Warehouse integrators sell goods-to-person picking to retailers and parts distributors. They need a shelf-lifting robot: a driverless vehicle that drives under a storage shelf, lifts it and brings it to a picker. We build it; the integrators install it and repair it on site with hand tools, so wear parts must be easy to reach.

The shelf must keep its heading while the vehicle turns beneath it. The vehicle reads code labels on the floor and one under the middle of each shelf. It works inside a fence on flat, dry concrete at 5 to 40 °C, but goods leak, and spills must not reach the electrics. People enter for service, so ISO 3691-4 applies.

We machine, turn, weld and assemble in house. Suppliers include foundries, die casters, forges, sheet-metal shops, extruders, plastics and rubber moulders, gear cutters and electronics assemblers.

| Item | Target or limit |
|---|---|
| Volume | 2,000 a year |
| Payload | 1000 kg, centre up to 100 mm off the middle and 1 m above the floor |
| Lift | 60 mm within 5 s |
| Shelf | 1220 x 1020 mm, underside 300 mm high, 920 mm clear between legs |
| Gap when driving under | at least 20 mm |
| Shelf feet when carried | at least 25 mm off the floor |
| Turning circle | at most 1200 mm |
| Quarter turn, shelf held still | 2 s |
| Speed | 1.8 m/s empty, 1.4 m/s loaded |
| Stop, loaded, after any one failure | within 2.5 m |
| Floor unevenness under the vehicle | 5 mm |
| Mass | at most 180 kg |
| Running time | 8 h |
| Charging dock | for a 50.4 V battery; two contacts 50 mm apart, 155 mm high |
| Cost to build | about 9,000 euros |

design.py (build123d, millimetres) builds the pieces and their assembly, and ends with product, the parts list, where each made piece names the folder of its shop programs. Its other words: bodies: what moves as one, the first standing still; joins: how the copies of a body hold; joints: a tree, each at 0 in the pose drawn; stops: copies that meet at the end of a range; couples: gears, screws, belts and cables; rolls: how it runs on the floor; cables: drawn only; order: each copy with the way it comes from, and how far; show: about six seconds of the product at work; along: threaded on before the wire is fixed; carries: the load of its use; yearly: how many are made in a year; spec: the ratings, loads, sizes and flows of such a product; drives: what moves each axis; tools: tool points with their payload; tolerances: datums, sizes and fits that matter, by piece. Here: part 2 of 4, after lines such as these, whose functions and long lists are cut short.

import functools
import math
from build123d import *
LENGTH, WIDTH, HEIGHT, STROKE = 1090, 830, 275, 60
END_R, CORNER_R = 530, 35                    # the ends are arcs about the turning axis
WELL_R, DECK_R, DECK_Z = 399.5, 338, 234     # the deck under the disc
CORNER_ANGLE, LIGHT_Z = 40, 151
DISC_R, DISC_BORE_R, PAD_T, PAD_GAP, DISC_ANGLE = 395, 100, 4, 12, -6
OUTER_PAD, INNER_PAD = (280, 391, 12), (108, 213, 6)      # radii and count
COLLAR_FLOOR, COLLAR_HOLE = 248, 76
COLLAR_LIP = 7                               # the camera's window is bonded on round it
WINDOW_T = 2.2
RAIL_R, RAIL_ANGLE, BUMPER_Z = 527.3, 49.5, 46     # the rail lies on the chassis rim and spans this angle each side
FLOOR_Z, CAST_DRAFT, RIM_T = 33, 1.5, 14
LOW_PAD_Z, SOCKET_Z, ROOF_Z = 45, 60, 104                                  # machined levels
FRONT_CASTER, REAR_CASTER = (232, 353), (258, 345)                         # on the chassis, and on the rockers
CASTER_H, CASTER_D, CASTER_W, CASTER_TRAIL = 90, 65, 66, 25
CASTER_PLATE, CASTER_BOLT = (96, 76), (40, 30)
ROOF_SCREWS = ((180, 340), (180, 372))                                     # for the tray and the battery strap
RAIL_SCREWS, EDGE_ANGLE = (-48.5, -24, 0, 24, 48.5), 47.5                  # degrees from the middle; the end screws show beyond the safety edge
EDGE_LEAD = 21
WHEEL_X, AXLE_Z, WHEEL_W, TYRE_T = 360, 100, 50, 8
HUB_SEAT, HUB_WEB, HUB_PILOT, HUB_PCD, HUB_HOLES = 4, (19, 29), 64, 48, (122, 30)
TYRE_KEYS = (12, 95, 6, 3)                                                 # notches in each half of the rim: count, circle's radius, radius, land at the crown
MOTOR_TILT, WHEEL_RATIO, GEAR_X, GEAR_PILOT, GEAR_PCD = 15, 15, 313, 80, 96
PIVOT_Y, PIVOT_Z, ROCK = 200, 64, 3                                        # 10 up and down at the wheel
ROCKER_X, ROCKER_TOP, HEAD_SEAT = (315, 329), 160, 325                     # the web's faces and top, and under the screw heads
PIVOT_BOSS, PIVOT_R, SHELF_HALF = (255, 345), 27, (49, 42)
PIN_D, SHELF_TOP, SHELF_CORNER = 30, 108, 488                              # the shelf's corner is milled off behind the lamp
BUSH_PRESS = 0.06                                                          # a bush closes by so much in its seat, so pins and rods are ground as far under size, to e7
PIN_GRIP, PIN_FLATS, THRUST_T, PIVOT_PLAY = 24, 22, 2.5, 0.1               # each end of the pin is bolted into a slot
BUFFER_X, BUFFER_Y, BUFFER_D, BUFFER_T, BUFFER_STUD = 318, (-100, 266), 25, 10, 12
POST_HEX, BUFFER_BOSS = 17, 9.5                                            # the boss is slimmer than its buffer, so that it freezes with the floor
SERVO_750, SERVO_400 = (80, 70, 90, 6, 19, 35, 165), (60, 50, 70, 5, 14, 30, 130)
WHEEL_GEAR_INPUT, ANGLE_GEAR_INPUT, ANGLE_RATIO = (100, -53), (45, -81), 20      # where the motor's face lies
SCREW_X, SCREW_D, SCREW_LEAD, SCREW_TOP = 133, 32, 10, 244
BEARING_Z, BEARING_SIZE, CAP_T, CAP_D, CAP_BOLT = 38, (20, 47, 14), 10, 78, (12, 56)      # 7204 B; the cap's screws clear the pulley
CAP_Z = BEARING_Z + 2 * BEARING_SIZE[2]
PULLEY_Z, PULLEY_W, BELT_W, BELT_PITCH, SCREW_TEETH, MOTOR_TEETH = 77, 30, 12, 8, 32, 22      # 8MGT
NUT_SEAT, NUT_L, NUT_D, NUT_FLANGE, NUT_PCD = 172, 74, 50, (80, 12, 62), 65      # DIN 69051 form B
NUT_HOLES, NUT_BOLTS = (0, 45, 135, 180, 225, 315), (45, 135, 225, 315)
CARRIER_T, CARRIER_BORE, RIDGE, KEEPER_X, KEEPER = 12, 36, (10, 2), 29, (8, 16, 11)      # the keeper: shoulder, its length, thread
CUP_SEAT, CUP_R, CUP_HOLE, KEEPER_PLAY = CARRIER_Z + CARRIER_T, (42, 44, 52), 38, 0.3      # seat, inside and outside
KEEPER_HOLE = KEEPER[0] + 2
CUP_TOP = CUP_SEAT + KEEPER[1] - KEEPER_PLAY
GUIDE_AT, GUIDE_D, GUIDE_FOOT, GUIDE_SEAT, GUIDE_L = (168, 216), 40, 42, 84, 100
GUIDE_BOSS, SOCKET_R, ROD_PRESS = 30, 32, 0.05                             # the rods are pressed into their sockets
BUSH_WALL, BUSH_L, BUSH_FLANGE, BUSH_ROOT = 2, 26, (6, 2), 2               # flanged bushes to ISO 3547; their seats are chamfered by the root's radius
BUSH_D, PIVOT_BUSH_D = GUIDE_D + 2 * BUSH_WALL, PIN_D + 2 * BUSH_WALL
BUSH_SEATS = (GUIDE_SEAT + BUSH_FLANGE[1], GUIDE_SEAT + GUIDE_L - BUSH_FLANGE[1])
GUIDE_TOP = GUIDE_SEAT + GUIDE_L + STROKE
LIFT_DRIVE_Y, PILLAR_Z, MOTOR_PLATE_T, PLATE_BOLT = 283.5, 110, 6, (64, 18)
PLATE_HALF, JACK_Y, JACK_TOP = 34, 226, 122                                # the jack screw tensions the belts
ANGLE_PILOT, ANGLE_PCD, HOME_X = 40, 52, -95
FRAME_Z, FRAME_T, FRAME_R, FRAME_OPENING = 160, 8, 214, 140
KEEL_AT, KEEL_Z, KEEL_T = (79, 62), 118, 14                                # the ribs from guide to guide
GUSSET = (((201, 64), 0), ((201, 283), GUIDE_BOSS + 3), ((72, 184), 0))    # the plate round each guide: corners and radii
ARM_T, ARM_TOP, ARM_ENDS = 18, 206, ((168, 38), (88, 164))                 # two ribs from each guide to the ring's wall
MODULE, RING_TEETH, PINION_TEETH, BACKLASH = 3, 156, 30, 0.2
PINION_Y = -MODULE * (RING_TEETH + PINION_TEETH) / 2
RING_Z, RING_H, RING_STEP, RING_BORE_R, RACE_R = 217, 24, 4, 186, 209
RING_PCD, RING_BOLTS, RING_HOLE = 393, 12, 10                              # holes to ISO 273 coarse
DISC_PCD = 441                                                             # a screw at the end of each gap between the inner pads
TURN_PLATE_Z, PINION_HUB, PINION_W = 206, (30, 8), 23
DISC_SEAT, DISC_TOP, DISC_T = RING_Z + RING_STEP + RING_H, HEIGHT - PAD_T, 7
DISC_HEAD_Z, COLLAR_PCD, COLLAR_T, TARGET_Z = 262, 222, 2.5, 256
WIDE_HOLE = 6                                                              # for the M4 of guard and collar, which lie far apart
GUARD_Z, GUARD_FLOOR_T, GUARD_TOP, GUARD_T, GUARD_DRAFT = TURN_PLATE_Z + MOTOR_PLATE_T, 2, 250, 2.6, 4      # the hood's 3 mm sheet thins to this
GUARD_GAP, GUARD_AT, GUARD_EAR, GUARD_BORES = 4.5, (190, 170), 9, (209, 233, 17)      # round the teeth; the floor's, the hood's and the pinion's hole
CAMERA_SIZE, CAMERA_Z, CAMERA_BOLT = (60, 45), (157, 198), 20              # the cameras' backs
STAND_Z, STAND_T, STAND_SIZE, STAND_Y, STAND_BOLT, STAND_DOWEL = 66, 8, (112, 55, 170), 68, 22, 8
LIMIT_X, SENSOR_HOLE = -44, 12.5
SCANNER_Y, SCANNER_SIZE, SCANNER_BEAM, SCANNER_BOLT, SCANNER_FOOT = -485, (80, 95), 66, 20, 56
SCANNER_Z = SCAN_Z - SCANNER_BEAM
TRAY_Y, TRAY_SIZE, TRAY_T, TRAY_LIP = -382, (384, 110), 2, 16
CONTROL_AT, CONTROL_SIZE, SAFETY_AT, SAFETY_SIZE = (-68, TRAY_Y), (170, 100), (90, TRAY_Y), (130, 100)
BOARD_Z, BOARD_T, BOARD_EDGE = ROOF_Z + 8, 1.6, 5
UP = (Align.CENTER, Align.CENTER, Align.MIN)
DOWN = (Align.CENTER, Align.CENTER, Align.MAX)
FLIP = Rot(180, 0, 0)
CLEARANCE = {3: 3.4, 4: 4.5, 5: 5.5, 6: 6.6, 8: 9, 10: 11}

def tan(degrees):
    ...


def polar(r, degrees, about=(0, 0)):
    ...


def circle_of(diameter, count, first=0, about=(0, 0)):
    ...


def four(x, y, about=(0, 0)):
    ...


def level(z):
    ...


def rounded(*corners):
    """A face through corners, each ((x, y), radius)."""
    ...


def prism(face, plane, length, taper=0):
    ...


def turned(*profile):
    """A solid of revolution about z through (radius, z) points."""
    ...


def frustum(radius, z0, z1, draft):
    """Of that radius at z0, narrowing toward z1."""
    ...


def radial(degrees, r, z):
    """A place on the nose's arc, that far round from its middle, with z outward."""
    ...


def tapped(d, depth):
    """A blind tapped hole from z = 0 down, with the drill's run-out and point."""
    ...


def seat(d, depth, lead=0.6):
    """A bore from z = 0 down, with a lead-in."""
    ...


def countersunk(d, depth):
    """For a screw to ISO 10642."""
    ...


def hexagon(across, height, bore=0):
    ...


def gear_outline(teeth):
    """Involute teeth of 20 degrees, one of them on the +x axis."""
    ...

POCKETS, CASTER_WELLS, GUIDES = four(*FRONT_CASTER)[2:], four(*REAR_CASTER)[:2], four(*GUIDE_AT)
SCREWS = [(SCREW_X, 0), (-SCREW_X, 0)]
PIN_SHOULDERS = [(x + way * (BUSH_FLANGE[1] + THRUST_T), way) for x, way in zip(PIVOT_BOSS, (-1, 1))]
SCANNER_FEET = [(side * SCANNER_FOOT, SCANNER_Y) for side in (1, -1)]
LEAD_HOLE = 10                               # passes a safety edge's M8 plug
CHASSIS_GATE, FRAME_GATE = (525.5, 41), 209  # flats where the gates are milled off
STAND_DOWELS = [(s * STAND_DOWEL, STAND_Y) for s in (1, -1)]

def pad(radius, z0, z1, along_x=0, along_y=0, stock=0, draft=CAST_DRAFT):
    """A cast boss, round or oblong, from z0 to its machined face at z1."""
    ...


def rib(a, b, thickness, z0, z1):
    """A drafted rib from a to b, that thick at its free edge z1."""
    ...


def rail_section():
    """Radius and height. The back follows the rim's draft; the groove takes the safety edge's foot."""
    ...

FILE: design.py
RAIL_GROOVE_R = END_R + 1.5


def make_bumper_rail():
    with BuildPart() as rail:
        with BuildSketch(Plane.XZ.rotated((0, 0, -90 - RAIL_ANGLE))):
            Polygon(*rail_section(), align=None)
        revolve(axis=Axis.Z, revolution_arc=2 * RAIL_ANGLE)
        with Locations(*[radial(a, RAIL_GROOVE_R, BUMPER_Z) for a in RAIL_SCREWS]):
            add(countersunk(5, 8), mode=Mode.SUBTRACT)
        with Locations(radial(EDGE_LEAD, RAIL_GROOVE_R, BUMPER_Z)):
            Cylinder(LEAD_HOLE / 2, 14, mode=Mode.SUBTRACT)
    return rail.part


def make_safety_edge():
    nose = LENGTH / 2
    with BuildPart() as edge:
        with BuildSketch(Plane.XZ.rotated((0, 0, -90 - EDGE_ANGLE))):
            add(rounded(((RAIL_GROOVE_R + 0.05, BUMPER_Z - 6.4), 0), ((nose, BUMPER_Z - 6.4), 6), ((nose, BUMPER_Z + 6.4), 6), ((RAIL_GROOVE_R + 0.05, BUMPER_Z + 6.4), 0)))
        revolve(axis=Axis.Z, revolution_arc=2 * EDGE_ANGLE)
        with Locations(*[radial(side * EDGE_ANGLE, nose, BUMPER_Z) * Rot(0, 45, 0) for side in (1, -1)]):      # the end caps are bevelled
            Box(12, 20, 12, mode=Mode.SUBTRACT)
    return edge.part


def make_caster_plate():
    with BuildPart() as plate:
        with BuildSketch(level(CASTER_H)):
            RectangleRounded(*CASTER_PLATE, 8)
            with Locations(*four(*CASTER_BOLT)):
                Circle(CLEARANCE[8] / 2, mode=Mode.SUBTRACT)
        extrude(amount=-6)
        add(turned((0, 84), (35, 84), (35, 79), (10, 79), (10, 74), (16, 74), (16, 71), (0, 71)))
    return plate.part


def make_caster_fork():
    with BuildPart() as fork:
        add(frustum(35, 68, 79, 0))
        with BuildSketch(Plane.YZ):
            add(rounded(((-26, 69), 0), ((33, 69), 0), ((CASTER_TRAIL + 13, 20), 11), ((CASTER_TRAIL - 13, 20), 9)))
            with Locations((CASTER_TRAIL, CASTER_D / 2)):
                Circle(6.03, mode=Mode.SUBTRACT)
        extrude(amount=6, both=True)
        add(turned((0, 80), (10.05, 80), (10.05, 74.1), (16.2, 74.1), (16.2, 70.8), (0, 70.8)), mode=Mode.SUBTRACT)
    return fork.part


def make_caster_wheels():
    r, w = CASTER_D / 2, CASTER_W / 2
    half = [(6, 6.1), (12, 6.1), (12, 7), (r - 2, 7), (r, 9), (r, w - 2), (r - 2, w), (24, w), (23, w - 4), (9, w - 4), (9, w), (0, w)]
    return turned(*half, *[(r, -z) for r, z in half[::-1]])


def make_earth_strap():
    with BuildPart() as strap:
        with BuildSketch(Plane.YZ):
            Polygon((-12, 0), (14, 0), (50, -23), (49, -24.7), (13.4, -2), (-12, -2), align=None)
        extrude(amount=12, both=True)
        Cylinder(CLEARANCE[5] / 2, 6, mode=Mode.SUBTRACT)
    return strap.part


# ---------------------------------------------------------------- servos and gearboxes
SOCKET_L = 22


def servo_bolts(size):
    return circle_of(size[2], 4, 45)


def servo_sockets(size):
    """Power with brake, and encoder; a wheel motor has a third for its safety encoder. All are on the motor's +y side."""
    return [(x, size[0] / 2 + 6, 52 - size[6]) for x in ((-16, 0, 16) if size == SERVO_750 else (-8, 8))]


def servo(size):
    """The flange lies on z = 0, the body below."""
    square, spigot, _, bolt, shaft, _, length = size
    with BuildPart() as motor:
        with BuildSketch():
            RectangleRounded(square, square, 3)
            with Locations(*servo_bolts(size)):
                Circle(CLEARANCE[bolt] / 2, mode=Mode.SUBTRACT)
        extrude(amount=-8)
        with BuildSketch(level(-8)):
            Rectangle(square, square)
            Rectangle(square - 2, square - 2, rotation=45, mode=Mode.INTERSECT)
        extrude(amount=36 - length)
        add(turned((0, 28 - length), (square / 2 - 4, 28 - length), (square / 2 - 4, 3 - length), (square / 2 - 7, -length), (0, -length)))
        Cylinder(spigot / 2 - 0.02, 3, align=UP)
        with Locations(*servo_sockets(size)):
            Box(15, 14, SOCKET_L, align=UP)
        add(turned((0, 4), (shaft / 2 + 0.05, 4), (shaft / 2 + 0.05, -17.9), (square / 4 + 0.5, -17.9), (square / 4 + 0.5, 59.9 - length), (0, 59.9 - length)), mode=Mode.SUBTRACT)
    return motor.part


def motor_key(size, z0, z1):
    """A key to DIN 6885 on the motor's shaft, or its way."""
    width = 6 if size[4] > 17 else 5
    with BuildPart() as key:
        with Locations((size[4] / 2, 0, z0)):
            Box(width - 1, width, z1 - z0, align=UP)
    return key.part


def rotor(size):
    square, _, _, _, shaft, reach, length = size
    with BuildPart() as body:
        add(turned((0, reach), (shaft / 2 - 0.5, reach), (shaft / 2, reach - 0.5), (shaft / 2, -18), (square / 4, -18), (square / 4, 60 - length), (0, 60 - length)))
        add(motor_key(size, 7, reach - 3))
    return body.part


def input_place(at):
    """Where the motor's flange lies on a gearbox, its shaft pointing in."""
    return Plane(origin=(at[0], 0, at[1]), x_dir=(0, 0, 1), z_dir=(-1, 0, 0)).location


def gearbox_neck(size, at):
    with BuildPart() as neck:
        with BuildSketch():
            RectangleRounded(size[0], size[0], 3)
        extrude(amount=at[0] - 20)
    return input_place(at) * neck.part


def neck_hollow(size, at, stub):
    with BuildPart() as hollow:
        add(seat(size[1], 4))
        add(frustum(size[4] / 2 + 5.05, 0, -at[0] + stub, 0))
        add(frustum(size[4] / 2 + 8.05, -15.9, -24.1, 0))
        with Locations(*servo_bolts(size)):
            Cylinder(size[3] / 2, 14, align=DOWN)
    return input_place(at) * Rot(180, 0, 0) * hollow.part


def input_sleeve(size, at, stub):
    """The gearbox's hollow input, which is keyed to the motor's shaft and runs in a bearing of its own."""
    r, end = size[4] / 2, at[0] - stub - 0.3
    with BuildPart() as sleeve:
        add(turned((r + 0.5, 4.2), (r + 5, 4.2), (r + 5, 16), (r + 8, 16), (r + 8, 24), (r + 5, 24), (r + 5, end), (0, end), (0, size[5] + 1), (r, size[5] + 1), (r, 4.7)))
        add(motor_key(size, 0, size[5]), mode=Mode.SUBTRACT)
    return sleeve.part


def make_wheel_gearbox():
    with BuildPart() as case:
        add(turned((0, -12), (56, -12), (56, 0), (GEAR_PILOT / 2 - 0.02, 0), (GEAR_PILOT / 2 - 0.02, 7), (38, 9), (38, 16), (0, 16)))
        with BuildSketch(level(-12)):
            RegularPolygon(50, 8, major_radius=False, rotation=22.5)
        extrude(amount=-85)
        add(gearbox_neck(SERVO_750, WHEEL_GEAR_INPUT))
        add(turned((0, 17), (HUB_PILOT / 2 + 0.03, 17), (HUB_PILOT / 2 + 0.03, -20), (15.05, -20), (15.05, -72), (0, -72)), mode=Mode.SUBTRACT)
        add(neck_hollow(SERVO_750, WHEEL_GEAR_INPUT, 5), mode=Mode.SUBTRACT)
        with Locations(*circle_of(GEAR_PCD, 12, MOTOR_TILT)):
            Cylinder(4, 14, align=DOWN, mode=Mode.SUBTRACT)
    return case.part


FLANGE_FACE = WHEEL_X - WHEEL_W / 2 + HUB_SEAT - GEAR_X


def make_wheel_flange():
    r = HUB_PILOT / 2 - 0.02
    with BuildPart() as output:
        add(turned((0, FLANGE_FACE), (r - 0.6, FLANGE_FACE), (r, FLANGE_FACE - 0.6), (r, -20), (15, -20), (15, -71), (0, -71)))
        with Locations(*[(*p, FLANGE_FACE) for p in circle_of(HUB_PCD, 8)]):
            Cylinder(3, 16, align=DOWN, mode=Mode.SUBTRACT)
    return output.part


def make_angle_gearbox():
    with BuildPart() as case:
        add(turned((0, -50), (30, -50), (30, 0), (ANGLE_PILOT / 2 - 0.02, 0), (ANGLE_PILOT / 2 - 0.02, 2.5), (ANGLE_PILOT / 2 - 0.5, 3), (0, 3)))
        with BuildSketch(level(-50)):
            RectangleRounded(62, 62, 5)
        extrude(amount=-62)
        add(gearbox_neck(SERVO_400, ANGLE_GEAR_INPUT))
        add(turned((0, 4), (8.55, 4), (8.55, -9.9), (14, -9.9), (14, -40.1), (8.55, -40.1), (8.55, -97), (0, -97)), mode=Mode.SUBTRACT)
        add(neck_hollow(SERVO_400, ANGLE_GEAR_INPUT, 2), mode=Mode.SUBTRACT)
        with Locations(*circle_of(ANGLE_PCD, 4, 45)):
            Cylinder(2.5, 12, align=DOWN, mode=Mode.SUBTRACT)
    return case.part


SHAFT_D, SHAFT_SHOULDER, SHAFT_END, KEY_W, KEYWAY_TO = 14, 5, 35, 5, 9.3      # key to DIN 6885
KEYWAY_W = KEY_W + 0.1                       # the pinion's keyway is broached before it is hardened


def make_angle_shaft():
    r = SHAFT_D / 2 - 0.01
    with BuildPart() as output:
        add(turned((2.5, SHAFT_END), (r - 0.5, SHAFT_END), (r, SHAFT_END - 0.5), (r, SHAFT_SHOULDER), (8.5, SHAFT_SHOULDER), (8.5, -10), (13.9, -10),
                   (13.9, -40), (8.5, -40), (8.5, -96), (0, -96), (0, SHAFT_END - 16), (2.5, SHAFT_END - 16)))
        with BuildSketch(Plane.YZ.offset(4)):
            with Locations((0, 20)):
                SlotOverall(22, KEY_W - 0.03, rotation=90)
        extrude(amount=5)
    return output.part


# ---------------------------------------------------------------- drive units
GEAR_BOLTS, GEAR_SEAT_R, HEAD_BORE = circle_of(GEAR_PCD, 6, 0, (0, AXLE_Z)), 58, 14
NOSE_Z, TAIL_Z = (SOCKET_Z + BUFFER_T + (abs(y - PIVOT_Y) + BUFFER_D / 2 - 4) * tan(ROCK) for y in BUFFER_Y)      # these edges meet the buffers
SHELF_X, SHELF_Y = ((c - half, c + half) for c, half in zip(REAR_CASTER, SHELF_HALF))
SHELF_TAPS, SHELF_THREAD = four(*CASTER_BOLT, REAR_CASTER), 21
SHELF_FOOT, SHELF_DRAFT, SHELF_ROOT = CASTER_H - 5, 1, 4      # its cast underside, and its fillet at the web
HAUNCH_X, HAUNCH_Y, HAUNCH_R = 275, 255, 20  # a haunch leads the shelf's twist into the web: where it leaves the one and meets the other
SEAT_AT, SEAT_HALF = (REAR_CASTER[0] - 5, REAR_CASTER[1]), (57, 45)      # the caster's seat runs out inward, and stops short of the web
SEAT_CUTTER = (20, 3)                        # diameter and corner radius
ROCKER_WEB = (((BUFFER_Y[0] - 11, NOSE_Z), 2), ((-76, NOSE_Z), 15), ((-40, 38), 40), ((40, 38), 40), ((78, 62), 20), ((PIVOT_Y, 62), 0), ((BUFFER_Y[1] - 26, TAIL_Z), 10),
              ((REAR_CASTER[1] + 12, TAIL_Z), 5), ((REAR_CASTER[1] + 12, SHELF_TOP + 8), 5),
              ((PIVOT_Y + 30, ROCKER_TOP + 2.5), 60), ((-40, ROCKER_TOP + 2.5), 50), ((BUFFER_Y[0] - 11, 116), 5))      # y, z and radius
ROCKER = Plane.YZ.location                   # a rocker's own x, y and z are the robot's y, z and x


@functools.cache
def rocker_casting(stock=0):
    """The right rocker, parted at the web's outer face: a seat for the gearbox, a boss for the pivot and a shelf for the caster."""
    inner, parting = ROCKER_X
    front, tip = HAUNCH_Y - 10, SHELF_X[0] - 1
    shelf = rounded(((front, SHELF_FOOT), 0), ((SHELF_Y[1], SHELF_FOOT), 0), ((SHELF_Y[1], SHELF_TOP), 3), ((front, SHELF_TOP), 0))
    with BuildPart() as rocker:
        extrude(level(parting) * shelf, amount=SHELF_X[0] - parting, taper=SHELF_DRAFT)
        with BuildSketch(Plane.XZ):          # the shelf's front edge, with the haunch
            add(rounded(((SHELF_Y[0] + (HAUNCH_X - tip) * tan(SHELF_DRAFT), tip), 0), ((SHELF_Y[0], HAUNCH_X), HAUNCH_R), ((HAUNCH_Y, inner), 0),
                        ((HAUNCH_Y, parting + 1), 0), ((front - 1, parting + 1), 0), ((front - 1, tip), 0)))
        extrude(amount=-ROCKER_TOP, mode=Mode.SUBTRACT)
        extrude(level(parting) * rounded(*ROCKER_WEB), amount=inner - parting, taper=CAST_DRAFT)
        on_web = rocker.edges().filter_by_position(Axis.Z, inner - 0.1, inner + 0.1)
        fillet(on_web.filter_by_position(Axis.Y, SHELF_FOOT, SHELF_TOP).filter_by_position(Axis.X, front, REAR_CASTER[1]), SHELF_ROOT)
        add(Pos(0, AXLE_Z) * pad(GEAR_SEAT_R - 1, inner + 1, GEAR_X, stock=stock))
        for boss, way in zip(PIVOT_BOSS, (-1, 1)):
            add(Pos(PIVOT_Y, PIVOT_Z) * frustum(PIVOT_R, parting, boss + way * stock, 1))
        add(Pos(0, AXLE_Z) * frustum(GEAR_PILOT / 2 - 3.5, parting + 1, GEAR_X - 5, -2), mode=Mode.SUBTRACT)
    return rocker.part


@functools.cache
def make_right_rocker():
    with BuildPart() as rocker:
        add(rocker_casting())
        with Locations((0, ROCKER_TOP, ROCKER_X[1])):      # the gate is milled off
            Box(600, 10, 40, align=(Align.CENTER, Align.MIN, Align.CENTER), mode=Mode.SUBTRACT)
        with BuildPart(mode=Mode.SUBTRACT) as caster_seat:
            with BuildSketch(Plane.XZ.offset(-CASTER_H)):
                with Locations(SEAT_AT[::-1]):
                    RectangleRounded(2 * SEAT_HALF[1], 2 * SEAT_HALF[0], SEAT_CUTTER[0] / 2)
            extrude(amount=CASTER_H - TAIL_Z)
            fillet(caster_seat.edges().group_by(Axis.Y)[-1], SEAT_CUTTER[1])
        with Locations(Rot(0, 90 - CORNER_ANGLE, 0) * Pos(0, 0, SHELF_CORNER)):
            Box(200, 2 * ROCKER_TOP, 30, align=UP, mode=Mode.SUBTRACT)
        add(Pos(0, AXLE_Z, GEAR_X) * FLIP * seat(GEAR_PILOT, 20), mode=Mode.SUBTRACT)
        with Locations(*[(*p, HEAD_SEAT) for p in GEAR_BOLTS]):
            Cylinder(HEAD_BORE / 2, 10, align=UP, mode=Mode.SUBTRACT)
            Cylinder(CLEARANCE[8] / 2, 20, align=DOWN, mode=Mode.SUBTRACT)
        with Locations(Pos(PIVOT_Y, PIVOT_Z, PIVOT_BOSS[0]) * FLIP, Pos(PIVOT_Y, PIVOT_Z, PIVOT_BOSS[1])):
            add(seat(PIVOT_BUSH_D, (PIVOT_BOSS[1] - PIVOT_BOSS[0]) / 2, BUSH_ROOT), mode=Mode.SUBTRACT)
        with Locations(*[Pos(y, CASTER_H, x) * Rot(90, 0, 0) for x, y in SHELF_TAPS]):
            add(tapped(8, SHELF_THREAD), mode=Mode.SUBTRACT)
    return rocker.part


def make_left_rocker():
    with BuildPart() as rocker:
        mirror(make_right_rocker(), Plane.XY)
    return rocker.part


PIN_L = PIN_SHOULDERS[1][0] - PIN_SHOULDERS[0][0] + 2 * PIN_GRIP


def make_pivot_pin():
    """It lies along x, about its middle."""
    with BuildPart() as pin:
        Cylinder((PIN_D - BUSH_PRESS) / 2, PIN_L, rotation=(0, 90, 0))
        chamfer(pin.edges().filter_by(GeomType.CIRCLE), 1)
        with Locations(*[(s * PIN_L / 2, 0, up * (PIN_FLATS + PIN_D) / 2) for s in (1, -1) for up in (1, -1)]):
            Box(2 * PIN_GRIP, PIN_D, PIN_D, mode=Mode.SUBTRACT)
        with Locations(*[(s * (PIN_L - PIN_GRIP) / 2, 0) for s in (1, -1)]):
            Cylinder(CLEARANCE[10] / 2, PIN_D, mode=Mode.SUBTRACT)
    return pin.part


def hub_section(stock=0):
    """Radius and z from the inner face. The rim is crowned by its draft, which holds the tyre sideways."""
    r, (back, front), crown = AXLE_Z - TYRE_T, HUB_WEB, sum(HUB_WEB) / 2
    pilot = [(12, HUB_SEAT - stock), (HUB_PILOT / 2 - stock, HUB_SEAT - stock)] + \
            ([(HUB_PILOT / 2 - stock + 0.2, HUB_SEAT - 4)] if stock else [(HUB_PILOT / 2, HUB_SEAT - 3.4), (HUB_PILOT / 2 + 0.6, HUB_SEAT - 4)])
    return [(p, 0) for p in pilot] + [((38, HUB_SEAT - 4), 1), ((40, back), 3), ((r - 9, back), 4), ((r - 8, 0), 1), ((r, 0), 0), ((r + 0.8, crown), 0), ((r, WHEEL_W), 0),
                                      ((r - 8, WHEEL_W), 1), ((r - 9, front), 4), ((12.6, front), 0)]


def tyre_keys():
    """The tread runs into these notches, 2.5 deep and more: the peak torque presses on their flanks with 0.8 MPa."""
    (count, circle, radius, land), crown = TYRE_KEYS, sum(HUB_WEB) / 2
    with BuildPart() as keys:
        for first, face, end in ((90 / count, 0, crown - land), (-90 / count, WHEEL_W, crown + land)):
            with Locations(*circle_of(2 * circle, count, first)):
                add(frustum(radius, face, end, 3))
    return keys.part


def hub_casting(stock=0):
    with BuildPart() as hub:
        revolve(Plane.XZ * rounded(*hub_section(stock)), axis=Axis.Z)
        add(tyre_keys(), mode=Mode.SUBTRACT)
        with Locations(*circle_of(HUB_HOLES[0], 6)):
            add(frustum(HUB_HOLES[1] / 2 + 0.3, HUB_WEB[1] + 1, HUB_WEB[0] - 1, 3), mode=Mode.SUBTRACT)
    return hub.part


def make_wheel_hub():
    with BuildPart() as hub:
        add(hub_casting())
        with Locations(*circle_of(HUB_PCD, 8)):
            Cylinder(CLEARANCE[6] / 2, WHEEL_W, align=UP, mode=Mode.SUBTRACT)
    return hub.part


def make_tyre():
    r, crown = AXLE_Z - TYRE_T, sum(HUB_WEB) / 2
    with BuildPart() as tyre:
        revolve(Plane.XZ * rounded(((r - 5, 0), 0), ((AXLE_Z - 0.4, 0), 3), ((AXLE_Z, crown), 0), ((AXLE_Z - 0.4, WHEEL_W), 3), ((r - 5, WHEEL_W), 0)), axis=Axis.Z)
        add(hub_casting(), mode=Mode.SUBTRACT)
    return tyre.part


ROD_THREAD, DECK_THREAD = 20, (5, 12)        # depth of the M8 in each end of a rod; the shell posts' thread


def rod(d, length):
    with BuildPart() as shaft:
        Cylinder(d / 2, length, align=UP)
        chamfer(shaft.edges().filter_by(GeomType.CIRCLE), 1)
        with Locations(Pos(0, 0, length), Rot(180, 0, 0)):
            add(tapped(8, ROD_THREAD), mode=Mode.SUBTRACT)
    return shaft.part


ROD_L, ROD_SHANK = GUIDE_TOP - GUIDE_FOOT, GUIDE_SEAT - GUIDE_FOOT - 1      # the shank in the socket keeps the bar's size


def make_lift_rod():
    with BuildPart() as guide:
        add(rod(GUIDE_D, ROD_L))
        with BuildSketch(level(ROD_SHANK)):
            Circle(GUIDE_D)
            Circle((GUIDE_D - BUSH_PRESS) / 2, mode=Mode.SUBTRACT)
        extrude(amount=ROD_L, mode=Mode.SUBTRACT)
    return guide.part


STUD_L, STUD_RELIEF = 14, (6.2, 2)           # M8 stud under a post


def post(length, thread, depth):
    with BuildPart() as pillar:
        add(hexagon(POST_HEX, length))
        add(turned((0, 0), (STUD_RELIEF[0] / 2, 0), (STUD_RELIEF[0] / 2, -STUD_RELIEF[1]), (4, -STUD_RELIEF[1]), (4, 1 - STUD_L), (3, -STUD_L), (0, -STUD_L)))
        add(Pos(0, 0, length) * tapped(thread, depth), mode=Mode.SUBTRACT)
    return pillar.part


def make_shell_post():
    return post(DECK_Z - ROOF_Z, *DECK_THREAD)


# ---------------------------------------------------------------- lift
def make_bearing_inner():
    r, w = BEARING_SIZE[0] / 2, BEARING_SIZE[2]
    return turned((r + 0.6, 0), (15, 0), (15, 4), (13.5, w / 2), (15, w - 4), (15, w), (r + 0.6, w), (r, w - 0.6), (r, 0.6))


def make_bearing_outer():
    r, w = BEARING_SIZE[1] / 2, BEARING_SIZE[2]
    return turned((18.5, 0), (r - 0.6, 0), (r, 0.6), (r, w - 0.6), (r - 0.6, w), (18.5, w), (18.5, w - 1), (15.05, w - 1), (15.05, w - 4), (13.55, w / 2), (15.05, 4), (15.05, 1), (18.5, 1))


CAP_BORE, CAP_TIP = 39, (48, 40)             # the cap holds the screw down at the lower stop, so it is widest beside its bore: corner and radius

def cap_outline():
    x, y = CAP_BOLT[0] + 11, CAP_BOLT[1] + 11
    with BuildSketch() as outline:
        add(rounded(((CAP_TIP[0], 0), CAP_TIP[1]), ((x, y), 8), ((-x, y), 8), ((-CAP_TIP[0], 0), CAP_TIP[1]), ((-x, -y), 8), ((x, -y), 8)))
        Circle(CAP_BORE / 2, mode=Mode.SUBTRACT)
    return outline.sketch


def make_bearing_cap():
    with BuildPart() as cap:
        extrude(cap_outline(), amount=CAP_T)
        with Locations(*[(*p, CAP_T) for p in four(*CAP_BOLT)]):
            add(countersunk(6, CAP_T), mode=Mode.SUBTRACT)
    return cap.part


SCREW_FOOT, SCREW_KEY_Z = BEARING_Z - 11, PULLEY_Z + PULLEY_W / 2


def screw_key(length, width):
    with BuildPart() as key:
        with BuildSketch(Plane.YZ.offset(6.5)):
            with Locations((0, SCREW_KEY_Z)):
                SlotOverall(length, width, rotation=90)
        extrude(amount=6)
    return key.part


def make_ball_screw():
    shoulder, r = PULLEY_Z + PULLEY_W, BEARING_SIZE[0] / 2
    with BuildPart() as spindle:
        add(turned((0, SCREW_FOOT), (r - 1, SCREW_FOOT), (r, SCREW_FOOT + 1), (r, shoulder), (SCREW_D / 2, shoulder), (SCREW_D / 2, SCREW_TOP - 1), (SCREW_D / 2 - 1, SCREW_TOP), (0, SCREW_TOP)))
        add(screw_key(20, 6), mode=Mode.SUBTRACT)
        add(Pos(0, 0, SCREW_TOP - 10) * hexagon(10, 10), mode=Mode.SUBTRACT)      # a key holds it against the locknut, or turns it by hand
    return spindle.part


def flange_outline(bore):
    with BuildSketch() as outline:
        Circle(NUT_FLANGE[0] / 2)
        Rectangle(NUT_FLANGE[0] + 2, NUT_FLANGE[2], mode=Mode.INTERSECT)
        Circle(bore / 2, mode=Mode.SUBTRACT)
    return outline.sketch


def make_ball_nut():
    """The flange's underside lies on z = 0; the load presses on its top."""
    end, bore = NUT_FLANGE[1] - NUT_L, SCREW_D + 0.06
    with BuildPart() as nut:
        extrude(flange_outline(bore), amount=NUT_FLANGE[1])
        with Locations(*[polar(NUT_PCD / 2, a) for a in NUT_HOLES]):
            Cylinder(CLEARANCE[8] / 2, NUT_FLANGE[1], align=UP, mode=Mode.SUBTRACT)
        add(turned((bore / 2, 0), (NUT_D / 2, 0), (NUT_D / 2, end + 1), (NUT_D / 2 - 1, end), (bore / 2, end)))
    return nut.part


CARRIER_TAPS, KEEPERS = [polar(NUT_PCD / 2, a) for a in NUT_BOLTS], [(s * KEEPER_X, 0) for s in (1, -1)]


def make_nut_carrier():
    with BuildPart() as carrier:
        extrude(flange_outline(CARRIER_BORE), amount=CARRIER_T)
        with Locations(*[(0, s * (RIDGE[0] + NUT_FLANGE[2]) / 2, CARRIER_T) for s in (1, -1)]):
            Box(NUT_FLANGE[0], NUT_FLANGE[2], RIDGE[1], align=DOWN, mode=Mode.SUBTRACT)
        for d, places in ((8, CARRIER_TAPS), (6, KEEPERS)):
            with Locations(*places):
                Cylinder(d / 2, CARRIER_T, align=UP, mode=Mode.SUBTRACT)
    return carrier.part


def make_locknut():
    with BuildPart() as nut:
        add(turned((10, 0), (13, 0), (16, -1.5), (16, -6.6), (13, -6.6), (12, -9.6), (10, -9.6)))
        with PolarLocations(16, 4):
            Box(5, 5, 14, mode=Mode.SUBTRACT)
    return nut.part


def pulley_r(teeth):
    return teeth * BELT_PITCH / (2 * math.pi) - 0.8


def pulley(teeth, hub, bore, key, key_to):
    """The hub starts at z = 0; hub is its diameter and length."""
    r, top = pulley_r(teeth), hub[1] + PULLEY_W
    with BuildPart() as wheel:
        with BuildSketch(level(hub[1])):
            Circle(r)
            with PolarLocations(r - 0.9, teeth):
                Circle(2.5, mode=Mode.SUBTRACT)
        extrude(amount=PULLEY_W)
        with Locations((0, 0, hub[1]), (0, 0, top - 1.5)):
            Cylinder(r + 3, 1.5, align=UP)
        Cylinder(hub[0] / 2, hub[1], align=UP)
        add(Pos(0, 0, top) * seat(bore, top, 0.5), mode=Mode.SUBTRACT)
        Box(key_to, key, top, align=(Align.MIN, Align.CENTER, Align.MIN), mode=Mode.SUBTRACT)
    return wheel.part


def make_screw_pulley():
    return pulley(SCREW_TEETH, (28, PULLEY_Z - CAP_Z), BEARING_SIZE[0] + 0.02, 6.05, 12.8)


def make_motor_pulley():
    hub = PILLAR_Z + MOTOR_PLATE_T - SHAFT_SHOULDER - PULLEY_Z - PULLEY_W
    with BuildPart() as wheel:
        add(pulley(MOTOR_TEETH, (26, hub), SHAFT_D, KEY_W, KEYWAY_TO))
        with Locations((0, 0, SHAFT_END + 1 - SHAFT_SHOULDER)):      # for the shaft's washer
            Cylinder(SHAFT_WASHER[0] / 2 + 1, PULLEY_W, align=UP, mode=Mode.SUBTRACT)
    return wheel.part


def belt_outline(grow):
    wheels = [(Vector(*SCREWS[1]), pulley_r(SCREW_TEETH) + grow), (Vector(*SCREWS[0]), pulley_r(SCREW_TEETH) + grow), (Vector(0, LIFT_DRIVE_Y), pulley_r(MOTOR_TEETH) + grow)]
    spans = list(zip(wheels, wheels[1:] + wheels[:1]))
    normals = [(b - a).normalized().rotate(Axis.Z, -math.degrees(math.acos((ra - rb) / (b - a).length))) for (a, ra), (b, rb) in spans]
    edges = []
    for ((a, ra), (b, rb)), n, following in zip(spans, normals, normals[1:] + normals[:1]):
        edges += [Edge.make_line(a + n * ra, b + n * rb), Edge.make_three_point_arc(b + n * rb, b + (n + following).normalized() * rb, b + following * rb)]
    return Face(Wire(edges))


def make_belt():
    return prism(belt_outline(2.5) - belt_outline(0.02), Plane.XY, BELT_W)


def motor_plate_outline(pilot=ANGLE_PILOT):
    """The slots set the belt's tension, or the pinion's backlash."""
    with BuildSketch() as outline:
        add(rounded(((78, -PLATE_HALF), 6), ((78, PLATE_HALF), 6), ((-78, PLATE_HALF), 8), ((HOME_X - 14, 10), 6), ((HOME_X - 14, -10), 6), ((-78, -PLATE_HALF), 8)))
        Circle(pilot / 2, mode=Mode.SUBTRACT)
        with Locations(*four(*PLATE_BOLT)):
            SlotCenterToCenter(6, CLEARANCE[8], rotation=90, mode=Mode.SUBTRACT)
        with Locations((HOME_X, 0)):
            Circle(SENSOR_HOLE / 2, mode=Mode.SUBTRACT)
    return outline.sketch


def make_motor_plate():
    with BuildPart() as plate:
        extrude(motor_plate_outline(), amount=MOTOR_PLATE_T)
        with Locations(*[(*p, MOTOR_PLATE_T) for p in circle_of(ANGLE_PCD, 4, 45)]):
            add(countersunk(5, MOTOR_PLATE_T), mode=Mode.SUBTRACT)
    return plate.part


STOP_WASHER, SHAFT_WASHER = (GUIDE_D + 2 * BUSH_FLANGE[0], 6, 8), (24, 4, 5)      # diameter, thickness, screw


def washer(d, thickness, thread):
    with BuildPart() as disc:
        Cylinder(d / 2, thickness, align=UP)
        chamfer(disc.edges().sort_by(Axis.Z)[-1], 0.5)
        add(Pos(0, 0, thickness) * countersunk(thread, thickness), mode=Mode.SUBTRACT)
    return disc.part


def make_stop_washer():
    return washer(*STOP_WASHER)


def make_shaft_washer():
    return washer(*SHAFT_WASHER)


def bush(shaft):
    """The flange bears on z = 0. It is drawn as it is sold; pressed into its seat, it runs dry with 0.08 of play."""
    bore, r, rim, end = shaft / 2 + 0.04, (shaft + BUSH_PRESS) / 2 + BUSH_WALL, shaft / 2 + BUSH_FLANGE[0], BUSH_FLANGE[1] - BUSH_L
    with BuildPart() as sleeve:
        revolve(Plane.XZ * rounded(((rim, BUSH_FLANGE[1]), 0), ((rim, 0), 0), ((r, 0), BUSH_ROOT - 0.2), ((r, end + 1.2), 0), ((r - 0.5, end), 0),
                                   ((bore + 0.4, end), 0), ((bore, end + 0.4), 0), ((bore, BUSH_FLANGE[1]), BUSH_ROOT + 1.5)), axis=Axis.Z)
    return sleeve.part


def make_guide_bush():
    return bush(GUIDE_D)


def make_pivot_bush():
    return bush(PIN_D)


RING_SPIGOT, RING_WALL = 3, (180, 192)
TURN_PILLARS = [(s * PLATE_BOLT[0], PINION_Y) for s in (1, -1)]
GUARD_SCREWS = four(*GUARD_AT)
FRAME_CLAMPS = four(135, 85)                 # holes that bolt the casting down for milling
KEEPER_HOLES = [(x + u, y + v) for x, y in SCREWS for u, v in KEEPERS]
FRAME_TAPS = [(8, RING_Z, 20, circle_of(RING_PCD, RING_BOLTS, 15)), (8, TURN_PLATE_Z, 18, four(*PLATE_BOLT, (0, PINION_Y))), (4, GUARD_Z, 10, GUARD_SCREWS)]


def nut_cup(seated=True):
    """The hollow that takes a nut from below, as milled or as cast, with the hole for the screw."""
    mouth, ceiling, hole = CUP_R[1] + 1.5, CUP_SEAT - 3, CUP_HOLE / 2
    roof = [(CUP_R[0], ceiling), (CUP_R[0], CUP_SEAT), (hole, CUP_SEAT)] if seated else [(hole, ceiling)]
    return turned((0, FRAME_Z), (mouth, FRAME_Z), (CUP_R[1] + 0.5, ceiling - 2), (CUP_R[1] - 1, ceiling), *roof, (hole, CUP_TOP + 3), (0, CUP_TOP + 3))


def guide_arm():
    """All that ties the right rear guide to the frame: a gusset plate, two ribs above it that fall toward the guide to pass the stop washer, and a keel that widens toward it."""
    top, guide, knee = FRAME_Z + FRAME_T, Vector(*GUIDE_AT), Vector(*KEEL_AT)
    with BuildPart() as arm:
        for end in ARM_ENDS:
            add(rib(GUIDE_AT, end, ARM_T, top - 1, ARM_TOP))
            way = Vector(*end) - guide
            with BuildSketch(Plane(origin=guide, x_dir=way, z_dir=way.rotate(Axis.Z, -90))):
                Polygon((-1, BUSH_SEATS[1] - 3), (GUIDE_BOSS + 3, BUSH_SEATS[1] - 3), (GUIDE_BOSS + 45, ARM_TOP + 1), (-1, ARM_TOP + 1), align=None)
            extrude(amount=ARM_T * 0.6, both=True, mode=Mode.SUBTRACT)
        extrude(level(FRAME_Z) * rounded(*GUSSET), amount=FRAME_T, taper=CAST_DRAFT)
        with BuildSketch(Plane(origin=(*GUIDE_AT, FRAME_Z + 1), x_dir=knee - guide, z_dir=(0, 0, -1))):
            reach, half = (knee - guide).length, KEEL_T / 2 + 1
            Polygon((0, -GUIDE_BOSS + 2), (reach, -half), (reach, half), (0, GUIDE_BOSS - 2), align=None)
        extrude(amount=FRAME_Z + 1 - KEEL_Z, taper=CAST_DRAFT)
    return arm.part


@functools.cache
def frame_casting(stock=0):
    """A plate on the parting, with the ring seat, the nuts' cups (still solid) and the motor's pillars above, the keels and guide bosses below."""
    top, (inner, outer) = FRAME_Z + FRAME_T, RING_WALL
    with BuildPart() as frame:
        with BuildSketch(level(FRAME_Z)):
            Circle(FRAME_R)
        extrude(amount=FRAME_T, taper=CAST_DRAFT)
        arm = guide_arm()
        add([arm, arm.mirror(Plane.YZ), arm.mirror(Plane.XZ), arm.rotate(Axis.Z, 180)])
        with Locations(*[(x, y + 40) for x, y in TURN_PILLARS]):
            add(pad(14, FRAME_Z, top, 0, 116))
        with BuildSketch(level(FRAME_Z)):
            RectangleRounded(FRAME_OPENING, FRAME_OPENING, 14)
            with Locations((0, 128), (0, -128)):
                RectangleRounded(130, 56, 20)
        extrude(amount=FRAME_T + 1, taper=-CAST_DRAFT, mode=Mode.SUBTRACT)
        lean = (RING_Z - top) * tan(CAST_DRAFT)
        crest = [(outer, RING_Z + stock), (RING_BORE_R + stock, RING_Z + stock), (RING_BORE_R + stock - 0.1, RING_Z + RING_SPIGOT + stock), (inner, RING_Z + RING_SPIGOT + stock)] if stock else \
                [(outer, RING_Z), (RING_BORE_R - 0.03, RING_Z), (RING_BORE_R - 0.03, RING_Z + RING_SPIGOT - 0.6), (RING_BORE_R - 0.63, RING_Z + RING_SPIGOT), (inner, RING_Z + RING_SPIGOT)]
        add(turned((inner - lean - 4, top - 1), (outer + lean + 4, top - 1), (outer + lean, top + 3), *crest, (inner - lean, top + 3)))
        with Locations(*circle_of(RING_PCD, RING_BOLTS, 15)):
            add(pad(10, top - 1, RING_Z, stock=stock))
        with Locations(*GUIDES):
            add(pad(GUIDE_BOSS, top - 1, BUSH_SEATS[1], stock=stock))
            add(pad(GUIDE_BOSS, FRAME_Z + 1, BUSH_SEATS[0], stock=stock))
        with Locations(*GUARD_SCREWS):
            add(pad(7, top - 1, GUARD_Z, stock=stock))
        with Locations(*SCREWS):
            add(pad(CUP_R[2], top - 1, CUP_TOP - 2))
            add(pad(KEEPER_X + 8, CUP_TOP - 3, CUP_TOP, stock=stock))
        for x, y in SCREWS:                  # webs from the cups to the ring's wall
            add(rib((x, y), (math.copysign(inner + 2, x), y), 80, top - 1, CUP_TOP - 4))
        for x, y in TURN_PILLARS:
            add(Pos(x, y) * pad(11, top - 1, TURN_PLATE_Z, 0, 2 * PLATE_BOLT[1], stock))
            add(rib((x, y), (x, -176), 10, top - 1, TURN_PLATE_Z - 5))
        with Locations(*four(*KEEL_AT)):
            add(pad(KEEL_T / 2 + 1, FRAME_Z + 1, KEEL_Z))
        for side in (1, -1):
            add(rib((side * KEEL_AT[0], -KEEL_AT[1]), (side * KEEL_AT[0], KEEL_AT[1]), KEEL_T, FRAME_Z + 1, KEEL_Z))
            add(rib((-94, side * 85), (94, side * 85), 10, FRAME_Z + 1, FRAME_Z - 25))
    return frame.part


def make_lift_frame():
    with BuildPart() as frame:
        add(frame_casting())
        with Locations((FRAME_GATE, 0, FRAME_Z)):
            Box(10, 100, 30, align=(Align.MIN, Align.CENTER, Align.CENTER), mode=Mode.SUBTRACT)
        with Locations(*[Pos(*p, z) * Rot(flip, 0, 0) for p in GUIDES for z, flip in zip(BUSH_SEATS, (180, 0))]):
            add(seat(BUSH_D, GUIDE_L / 2, BUSH_ROOT), mode=Mode.SUBTRACT)
        with Locations(*SCREWS):
            add(nut_cup(), mode=Mode.SUBTRACT)
        with Locations(*[(*p, FRAME_Z) for p in FRAME_CLAMPS]):
            Cylinder(CLEARANCE[6] / 2, FRAME_T, align=UP, mode=Mode.SUBTRACT)
        with Locations(*[(*p, CUP_SEAT) for p in KEEPER_HOLES]):
            Cylinder(KEEPER_HOLE / 2, KEEPER[1], align=UP, mode=Mode.SUBTRACT)
        for d, z, depth, places in FRAME_TAPS:
            with Locations(*[(*p, z) for p in places]):
                add(tapped(d, depth), mode=Mode.SUBTRACT)
    return frame.part


# ---------------------------------------------------------------- turntable
DISC_SCREWS = circle_of(DISC_PCD, INNER_PAD[2])


def make_ring_inner():
    ball = (RING_H + RING_STEP) / 2
    with BuildPart() as race:
        add(turned((RING_BORE_R + 0.6, 0), (RACE_R - 1, 0), (RACE_R - 1, ball - 5), (RACE_R + 4, ball), (RACE_R - 1, ball + 5), (RACE_R - 1, RING_H), (RING_BORE_R, RING_H), (RING_BORE_R, 0.6)))
        with Locations(*circle_of(RING_PCD, RING_BOLTS, 15)):
            Cylinder(RING_HOLE / 2, RING_H, align=UP, mode=Mode.SUBTRACT)
    return race.part


def make_ring_outer():
    ball, top = (RING_H + RING_STEP) / 2, RING_STEP + RING_H
    with BuildPart() as race:
        add(prism(gear_outline(RING_TEETH), level(RING_STEP), RING_H - 4))
        add(frustum(MODULE * RING_TEETH / 2 - 4.5, RING_STEP, top, 0))
        add(turned((0, 0), (RACE_R + 1, 0), (RACE_R + 1, ball - 3.08), (RACE_R + 4.08, ball), (RACE_R + 1, ball + 3.08), (RACE_R + 1, top), (0, top)), mode=Mode.SUBTRACT)
        with Locations(*DISC_SCREWS):
            Cylinder(4, top, align=UP, mode=Mode.SUBTRACT)
    return race.part


def make_pinion():
    top = PINION_HUB[1] + PINION_W
    with BuildPart() as pinion:
        add(prism(gear_outline(PINION_TEETH), level(PINION_HUB[1]), PINION_W))
        Cylinder(PINION_HUB[0] / 2, PINION_HUB[1], align=UP)
        add(Rot(180, 0, 0) * seat(SHAFT_D, top, 0.5), mode=Mode.SUBTRACT)
        Box(KEYWAY_TO, KEYWAY_W, top, align=(Align.MIN, Align.CENTER, Align.MIN), mode=Mode.SUBTRACT)
    return pinion.part


GUARD_FOOT = GUARD_Z + GUARD_FLOOR_T


def guard_outline(grow=0):
    """Round both gears, grown from the inside of the hood's foot."""
    with BuildSketch() as outline:
        for y, teeth in ((0, RING_TEETH), (PINION_Y, PINION_TEETH)):
            with Locations((0, y)):
                Circle(MODULE * (teeth + 2) / 2 + GUARD_GAP + grow)
        fillet([v for v in outline.vertices() if 1 < abs(v.X) < 45 and v.Y < 0], 16 - grow)
    return outline.sketch


def guard_rim():
    """The hood's foot with its four ears, which the floor shares."""
    with BuildSketch() as rim:
        add(guard_outline(GUARD_T + 0.5))
        for x, y in GUARD_SCREWS:
            with Locations((0.96 * x, 0.96 * y)):
                SlotCenterToCenter(0.08 * math.hypot(x, y), 2 * GUARD_EAR, rotation=math.degrees(math.atan2(y, x)))
        fillet([v for v in rim.vertices() if GUARD_EAR + 1 < math.dist((abs(v.X), abs(v.Y)), GUARD_AT) < 2 * GUARD_EAR], 5)
    return rim.sketch


def guard_block(grow):
    """The room in the hood, or with its thickness, its outside."""
    with BuildPart() as block:
        extrude(level(GUARD_FOOT) * guard_outline(grow), amount=GUARD_TOP - GUARD_T + grow - GUARD_FOOT, taper=GUARD_DRAFT)
        fillet(block.edges().group_by(Axis.Z)[-1], 6 if grow else 4)
    return block.part


def make_gear_hood():
    with BuildPart() as hood:
        add(guard_block(GUARD_T))
        extrude(level(GUARD_FOOT) * guard_rim(), amount=GUARD_T)
        add(guard_block(0), mode=Mode.SUBTRACT)
        Cylinder(GUARD_BORES[1], HEIGHT, align=UP, mode=Mode.SUBTRACT)
        with Locations(*GUARD_SCREWS):
            Cylinder(WIDE_HOLE / 2, HEIGHT, align=UP, mode=Mode.SUBTRACT)
    return hood.part


def guard_floor_outline():
    with BuildSketch() as outline:
        add(guard_rim())
        Circle(GUARD_BORES[0], mode=Mode.SUBTRACT)
        with Locations((0, PINION_Y)):
            Circle(GUARD_BORES[2], mode=Mode.SUBTRACT)
        with Locations(*GUARD_SCREWS):
            Circle(WIDE_HOLE / 2, mode=Mode.SUBTRACT)
    return outline.sketch


def make_guard_floor():
    return prism(guard_floor_outline(), Plane.XY, GUARD_FLOOR_T)


DISC_SPIGOT, DISC_RING, DISC_HUB, DISC_HEAD_D, DISC_THREAD = 3, (RACE_R - 4, 230), (DISC_BORE_R + 3.5, 118), 14, 10
TARGET_AT = tuple(Vector(HOME_X, PINION_Y).rotate(Axis.Z, -DISC_ANGLE))[:2]
COLLAR_SCREWS = circle_of(COLLAR_PCD, 4, 45)


@functools.cache
def disc_casting(stock=0):
    under, (inner, outer) = DISC_TOP - DISC_T, DISC_RING
    spigot = [(RACE_R + 1 + stock, DISC_SEAT - stock), (RACE_R + 0.9 + stock, DISC_SEAT - DISC_SPIGOT - stock), (inner, DISC_SEAT - DISC_SPIGOT - stock)] if stock else \
             [(RACE_R + 0.97, DISC_SEAT), (RACE_R + 0.97, DISC_SEAT - DISC_SPIGOT + 0.6), (RACE_R + 0.37, DISC_SEAT - DISC_SPIGOT), (inner, DISC_SEAT - DISC_SPIGOT)]
    section = [((DISC_HUB[0] - 0.2, DISC_TOP + stock), 0), ((DISC_R, DISC_TOP + stock), 0), ((DISC_R - 0.5, 252), 2), ((DISC_R - 8, 252), 2), ((DISC_R - 8.5, under), 3),
               ((outer + 0.5, under), 3), ((outer, DISC_SEAT - stock), 0), *[(p, 0) for p in spigot], ((inner - 0.6, under), 3),
               ((DISC_HUB[1] + 0.5, under), 3), ((DISC_HUB[1], COLLAR_FLOOR - stock), 0), ((DISC_HUB[0] + 0.4, COLLAR_FLOOR - stock), 0)]
    with BuildPart() as disc:
        revolve(Plane.XZ * rounded(*section), axis=Axis.Z)
        for k in range(2 * RING_BOLTS):
            add(rib(*[polar(r, 15 * k + 7.5) for r in (outer - 4, DISC_R - 4)], 11, under + 1, 253))
        for k in range(RING_BOLTS):
            add(rib(*[polar(r, 30 * k) for r in (DISC_HUB[1] - 3, inner + 3)], 6, under + 1, 252))
        add(Pos(*TARGET_AT) * pad(9, under + 1, TARGET_Z, stock=stock))
    return disc.part


def make_disc():
    with BuildPart() as disc:
        add(disc_casting())
        with Locations(*[(*p, DISC_HEAD_Z) for p in DISC_SCREWS]):
            Cylinder(DISC_HEAD_D / 2, 20, align=UP, mode=Mode.SUBTRACT)
            Cylinder(CLEARANCE[8] / 2, 20, align=DOWN, mode=Mode.SUBTRACT)
        with Locations(*[Pos(*p, COLLAR_FLOOR) * Rot(180, 0, 0) for p in COLLAR_SCREWS]):
            add(tapped(4, DISC_THREAD), mode=Mode.SUBTRACT)
        add(Pos(*TARGET_AT, TARGET_Z) * Rot(180, 0, 0) * tapped(6, DISC_THREAD), mode=Mode.SUBTRACT)
    return disc.part


def make_collar():
    under, top, r, hole = COLLAR_FLOOR - COLLAR_T, HEIGHT - 1, DISC_BORE_R, COLLAR_HOLE / 2
    with BuildPart() as collar:
        revolve(Plane.XZ * rounded(((hole, under), 0), ((DISC_HUB[1], under), 0), ((DISC_HUB[1], COLLAR_FLOOR), 0), ((r + 2.8, COLLAR_FLOOR), 0), ((r + 2.4, top), 0.8),
                                   ((r + 0.2, top), 0.8), ((r - 0.2, COLLAR_FLOOR), 1.2), ((hole + 1.6, COLLAR_FLOOR), 0.6),
                                   ((hole + 1.45, COLLAR_FLOOR + COLLAR_LIP), 0.5), ((hole + 0.2, COLLAR_FLOOR + COLLAR_LIP), 0.5)), axis=Axis.Z)
        with Locations(*COLLAR_SCREWS):
            Cylinder(WIDE_HOLE / 2, COLLAR_FLOOR, align=UP, mode=Mode.SUBTRACT)
    return collar.part


def make_camera_window():
    """A clear lid that stands on the collar's floor, round the lip of its hole."""
    r, under = COLLAR_HOLE / 2 + 2.4, COLLAR_FLOOR + COLLAR_LIP + 0.3
    return turned((0, under), (r, under), (r + 0.1, COLLAR_FLOOR), (r + WINDOW_T, COLLAR_FLOOR), (r + WINDOW_T - 0.1, under + WINDOW_T), (0, under + WINDOW_T))


# ---------------------------------------------------------------- sensors, brackets and electrics
CAMERA_FACE = CAMERA_SIZE[0] / 2
CAMERA_HOLES = [(s * CAMERA_BOLT, z + way * 16) for z, way in zip(CAMERA_Z, (-1, 1)) for s in (1, -1)]
LIMIT_HOLES = [(LIMIT_X, FRAME_Z + FRAME_T / 2 + lift) for lift in (0, STROKE)]
SAFE_LIFT_HOLE = (-LIMIT_X, LIMIT_HOLES[0][1])
DOWEL_HOLE, DOWEL_BLIND = 6.05, 5            # blind, so that the dowels are shut in


def make_camera_stand():
    width, foot, height = STAND_SIZE
    with BuildPart() as stand:
        with Locations((0, CAMERA_FACE, STAND_Z)):
            Box(width, foot, STAND_T, align=(Align.CENTER, Align.MIN, Align.MIN))
            Box(width, STAND_T, height, align=(Align.CENTER, Align.MIN, Align.MIN))
        with BuildSketch(level(STAND_Z)):
            with Locations(*[(s * STAND_BOLT, STAND_Y) for s in (1, -1)]):
                Circle(CLEARANCE[6] / 2)
        extrude(amount=STAND_T, mode=Mode.SUBTRACT)
        with Locations(*[(*p, STAND_Z) for p in STAND_DOWELS]):
            add(turned((0, 0), (DOWEL_HOLE / 2, 0), (DOWEL_HOLE / 2, DOWEL_BLIND), (0, DOWEL_BLIND + DOWEL_HOLE / 2 * tan(31))), mode=Mode.SUBTRACT)
        with BuildSketch(Plane.XZ.offset(-CAMERA_FACE)):
            with Locations(*CAMERA_HOLES):
                Circle(CLEARANCE[4] / 2)
            with Locations(*LIMIT_HOLES, SAFE_LIFT_HOLE):
                Circle(SENSOR_HOLE / 2)
        extrude(amount=-STAND_T, mode=Mode.SUBTRACT)
    return stand.part


def make_camera():
    """It looks along +z; lens and ring of LEDs lie open within a raised rim."""
    side, depth = CAMERA_SIZE
    with BuildPart() as camera:
        with BuildSketch():
            RectangleRounded(side, side, 4)
        extrude(amount=depth - 6)
        add(turned((0, depth - 6), (28, depth - 6), (28, depth + 4), (26, depth + 4), (26, depth + 3), (11, depth + 3), (11, depth + 4), (9, depth + 4), (8, depth + 1), (0, depth + 2)))
        with Locations(*[(*p, depth + 3) for p in circle_of(37, 10)]):
            Cylinder(2.2, 0.8, align=UP)
        with Locations((0, -side / 2 - 4, 16)):
            Cylinder(6, 10, rotation=(90, 0, 0))
        with Locations(*[(s * CAMERA_BOLT, side / 2, 16) for s in (1, -1)]):
            Cylinder(2, 22, rotation=(90, 0, 0), mode=Mode.SUBTRACT)
    return camera.part


def make_proximity_sensor():
    """Its face is at z = 0."""
    return turned((0, 0), (5.2, 0), (6, -1), (6, -47), (4, -47), (4, -50), (0, -50))


def hat(half_top, top, foot, half_span, thickness, y, width):
    """A bridge of sheet, folded about lines along y: top and foot are the heights of its undersides."""
    t, wall = thickness, half_top + thickness
    right = [((half_span, foot), 0), ((half_span, foot + t), 0), ((wall, foot + t), t), ((wall, top + t), 2 * t)]
    inside = [((half_top, top), t), ((half_top, foot), 2 * t)]
    half = inside + right
    return prism(rounded(*half, *[((-x, z), r) for (x, z), r in half[::-1]]), Plane.XZ.offset(-y - width / 2), width)


SCANNER_BRIDGE, SCANNER_SLOT = (34, 72, 50), 8      # half its top, half its span, its width
SCANNER_HOLES = [(s * SCANNER_BOLT, SCANNER_Y) for s in (1, -1)]
SHROUD_HALF, SHROUD_FRONT, SHROUD_BACK, SHROUD_TOP = 80, -512, -439, 172      # outside
SHROUD_CORNER, DRIVER_HOLE = 3 * TRAY_T, 12      # the corners are open by so much
SHROUD_Z = SCANNER_Z - TRAY_T


def make_scanner_bracket():
    with BuildPart() as bracket:
        add(hat(SCANNER_BRIDGE[0], SHROUD_Z - TRAY_T, LOW_PAD_Z, SCANNER_BRIDGE[1], TRAY_T, SCANNER_Y, SCANNER_BRIDGE[2]))
        with BuildSketch():
            with Locations(*SCANNER_FEET):
                SlotCenterToCenter(SCANNER_SLOT, CLEARANCE[5], rotation=90)
            with Locations(*SCANNER_HOLES):
                Circle(CLEARANCE[4] / 2)
        extrude(amount=SCANNER_Z, mode=Mode.SUBTRACT)
    return bracket.part


def make_scanner_shroud():
    """A black box, open to the front, that closes the nose's window behind the scanner. The bracket's screws are driven through its floor."""
    t, half, side = TRAY_T, SHROUD_HALF - SHROUD_CORNER, SHROUD_BACK - SHROUD_CORNER
    right = [((SHROUD_HALF, SHROUD_Z), 2 * t), ((SHROUD_HALF, SHROUD_TOP), 0), ((SHROUD_HALF - t, SHROUD_TOP), 0), ((SHROUD_HALF - t, SCANNER_Z), t)]
    rear = [((SHROUD_FRONT, SHROUD_Z), 0), ((SHROUD_BACK, SHROUD_Z), 2 * t), ((SHROUD_BACK, SHROUD_TOP), 0), ((SHROUD_BACK - t, SHROUD_TOP), 0),
            ((SHROUD_BACK - t, SCANNER_Z), t), ((SHROUD_FRONT, SCANNER_Z), 0)]
    with BuildPart() as shroud:
        add(prism(rounded(*right, *[((-x, z), r) for (x, z), r in right[::-1]]), Plane.XZ.offset(-side), side - SHROUD_FRONT))
        add(prism(rounded(*rear), Plane.YZ.offset(-half), 2 * half))
        with BuildSketch(level(SHROUD_Z)):
            with Locations(*SCANNER_FEET):
                Circle(DRIVER_HOLE / 2)
            with Locations(*SCANNER_HOLES):
                Circle(CLEARANCE[4] / 2)
        extrude(amount=t, mode=Mode.SUBTRACT)
    return shroud.part


SCANNER_SOCKETS = [(s * (SCANNER_SIZE[0] / 2 + 4), 18, 18) for s in (1, -1)]      # supply, safety outputs and field inputs; data


def make_scanner():
    r, height, beam = SCANNER_SIZE[0] / 2, SCANNER_SIZE[1], SCANNER_BEAM
    with BuildPart() as scanner:
        with BuildSketch():
            add(rounded(((r, r), 6), ((-r, r), 6), ((-r, -r), 25), ((r, -r), 25)))
        extrude(amount=beam - 20)
        add(turned((0, beam - 20), (r - 1, beam - 20), (r - 1, beam - 15), (r - 10, beam - 15), (r - 5, beam + 16), (r - 4, beam + 16), (r - 4, height - 4), (r - 8, height), (0, height)))
        with Locations(*SCANNER_SOCKETS):
            Cylinder(6, 10, rotation=(0, 90, 0))
        with Locations((SCANNER_BOLT, 0), (-SCANNER_BOLT, 0)):
            Cylinder(2, 9, align=UP, mode=Mode.SUBTRACT)
    return scanner.part


def board_holes(size, about=(0, 0)):
    return four(size[0] / 2 - BOARD_EDGE, size[1] / 2 - BOARD_EDGE, about)


STANDOFFS = board_holes(CONTROL_SIZE, CONTROL_AT) + board_holes(SAFETY_SIZE, SAFETY_AT)
TRAY_SCREWS = [(s * x, -y) for x, y in ROOF_SCREWS for s in (1, -1)]
STANDOFF_D, TRAY_VENT = 4.2, (60, 8)
TRAY_VENTS = [(x, TRAY_Y) for x in range(-125, 126, 25) if x not in (0, 25)]


BOARD_RESTS = four(20, 36, CONTROL_AT)      # behind the rows of plugs


def make_board_rest():
    return turned((0, 0), (6, 0), (5.05, -6), (0, -6))


def make_electronics_tray():
    """A channel from one caster pocket to the other, with its lips up."""
    half, t = TRAY_SIZE[1] / 2, TRAY_T
    right = [((half - t, ROOF_Z + TRAY_LIP), 0), ((half, ROOF_Z + TRAY_LIP), 0), ((half, ROOF_Z), 2 * t)]
    section = [((half - t, ROOF_Z + t), t), *right, *[((-y, z), r) for (y, z), r in right[::-1]], ((t - half, ROOF_Z + t), t)]
    with BuildPart() as tray:
        add(prism(rounded(*section), Plane(origin=(-TRAY_SIZE[0] / 2, TRAY_Y, 0), x_dir=(0, 1, 0), z_dir=(1, 0, 0)), TRAY_SIZE[0]))
        with BuildSketch(level(ROOF_Z)):
            with Locations(*TRAY_SCREWS):
                Circle(CLEARANCE[5] / 2)
            with Locations(*STANDOFFS):
                Circle(STANDOFF_D / 2)
            with Locations(*TRAY_VENTS):
                SlotOverall(*TRAY_VENT, rotation=90)
        extrude(amount=t, mode=Mode.SUBTRACT)
    return tray.part


# Keyed plugs on the controller board and the safety controller: x, y and turn
CONTROL_PLUGS = {"supply": (-58, 43, 0), "home sensor": (-44, 43, 0), "lower limit": (-10, 43, 0), "upper limit": (3, 43, 0), "floor camera": (17, 43, 0),
                 "shelf camera": (32, 43, 0), "safety controller": (78, -8, 90), "drives": (-78, 30, 90), "battery": (-78, 17, 90), "rear left lamp": (-78, 5, 90),
                 "start button": (-78, -6, 90), "radio": (-78, -30, 90), "front left lamp": (-62, -43, 0), "scanner": (10, -43, 0),
                 "front right lamp": (35, -43, 0), "rear right lamp": (48, -43, 0), "sounder": (61, -43, 0)}
SAFETY_PLUGS = {"controller": (-58, -8, 90), "rear stop": (-58, 12, 90), "rear edge": (-58, 26, 90), "drives": (42, 43, 0), "reset button": (58, 10, 90),
                "front stop": (58, -5, 90), "front edge": (58, -24, 90), "contactor": (58, 25, 90), "scanner": (-22, -43, 0),
                "right encoder": (26, 43, 0), "left encoder": (-22, 43, 0), "lift sensor": (-38, 43, 0), "brake release": (-58, -24, 90)}
LAMP_PLUG = (72, 0)


def circuit_board(size):
    with BuildPart() as board:
        with BuildSketch():
            RectangleRounded(*size, 3)
            with Locations(*board_holes(size)):
                Circle(1.6, mode=Mode.SUBTRACT)
        extrude(amount=BOARD_T)
    return board.part


def make_controller_board():
    return circuit_board(CONTROL_SIZE)


def make_safety_controller():
    """A sealed case on a flange, with a coded socket for each lead round it."""
    with BuildPart() as case:
        add(circuit_board(SAFETY_SIZE))
        with BuildSketch():
            RectangleRounded(SAFETY_SIZE[0] - 28, SAFETY_SIZE[1] - 28, 4)
        extrude(amount=34)
        with Locations(*[Pos(x, y) * Rot(0, 0, turn) for x, y, turn in SAFETY_PLUGS.values()]):
            Box(12, 10, 9, align=UP)
    return case.part
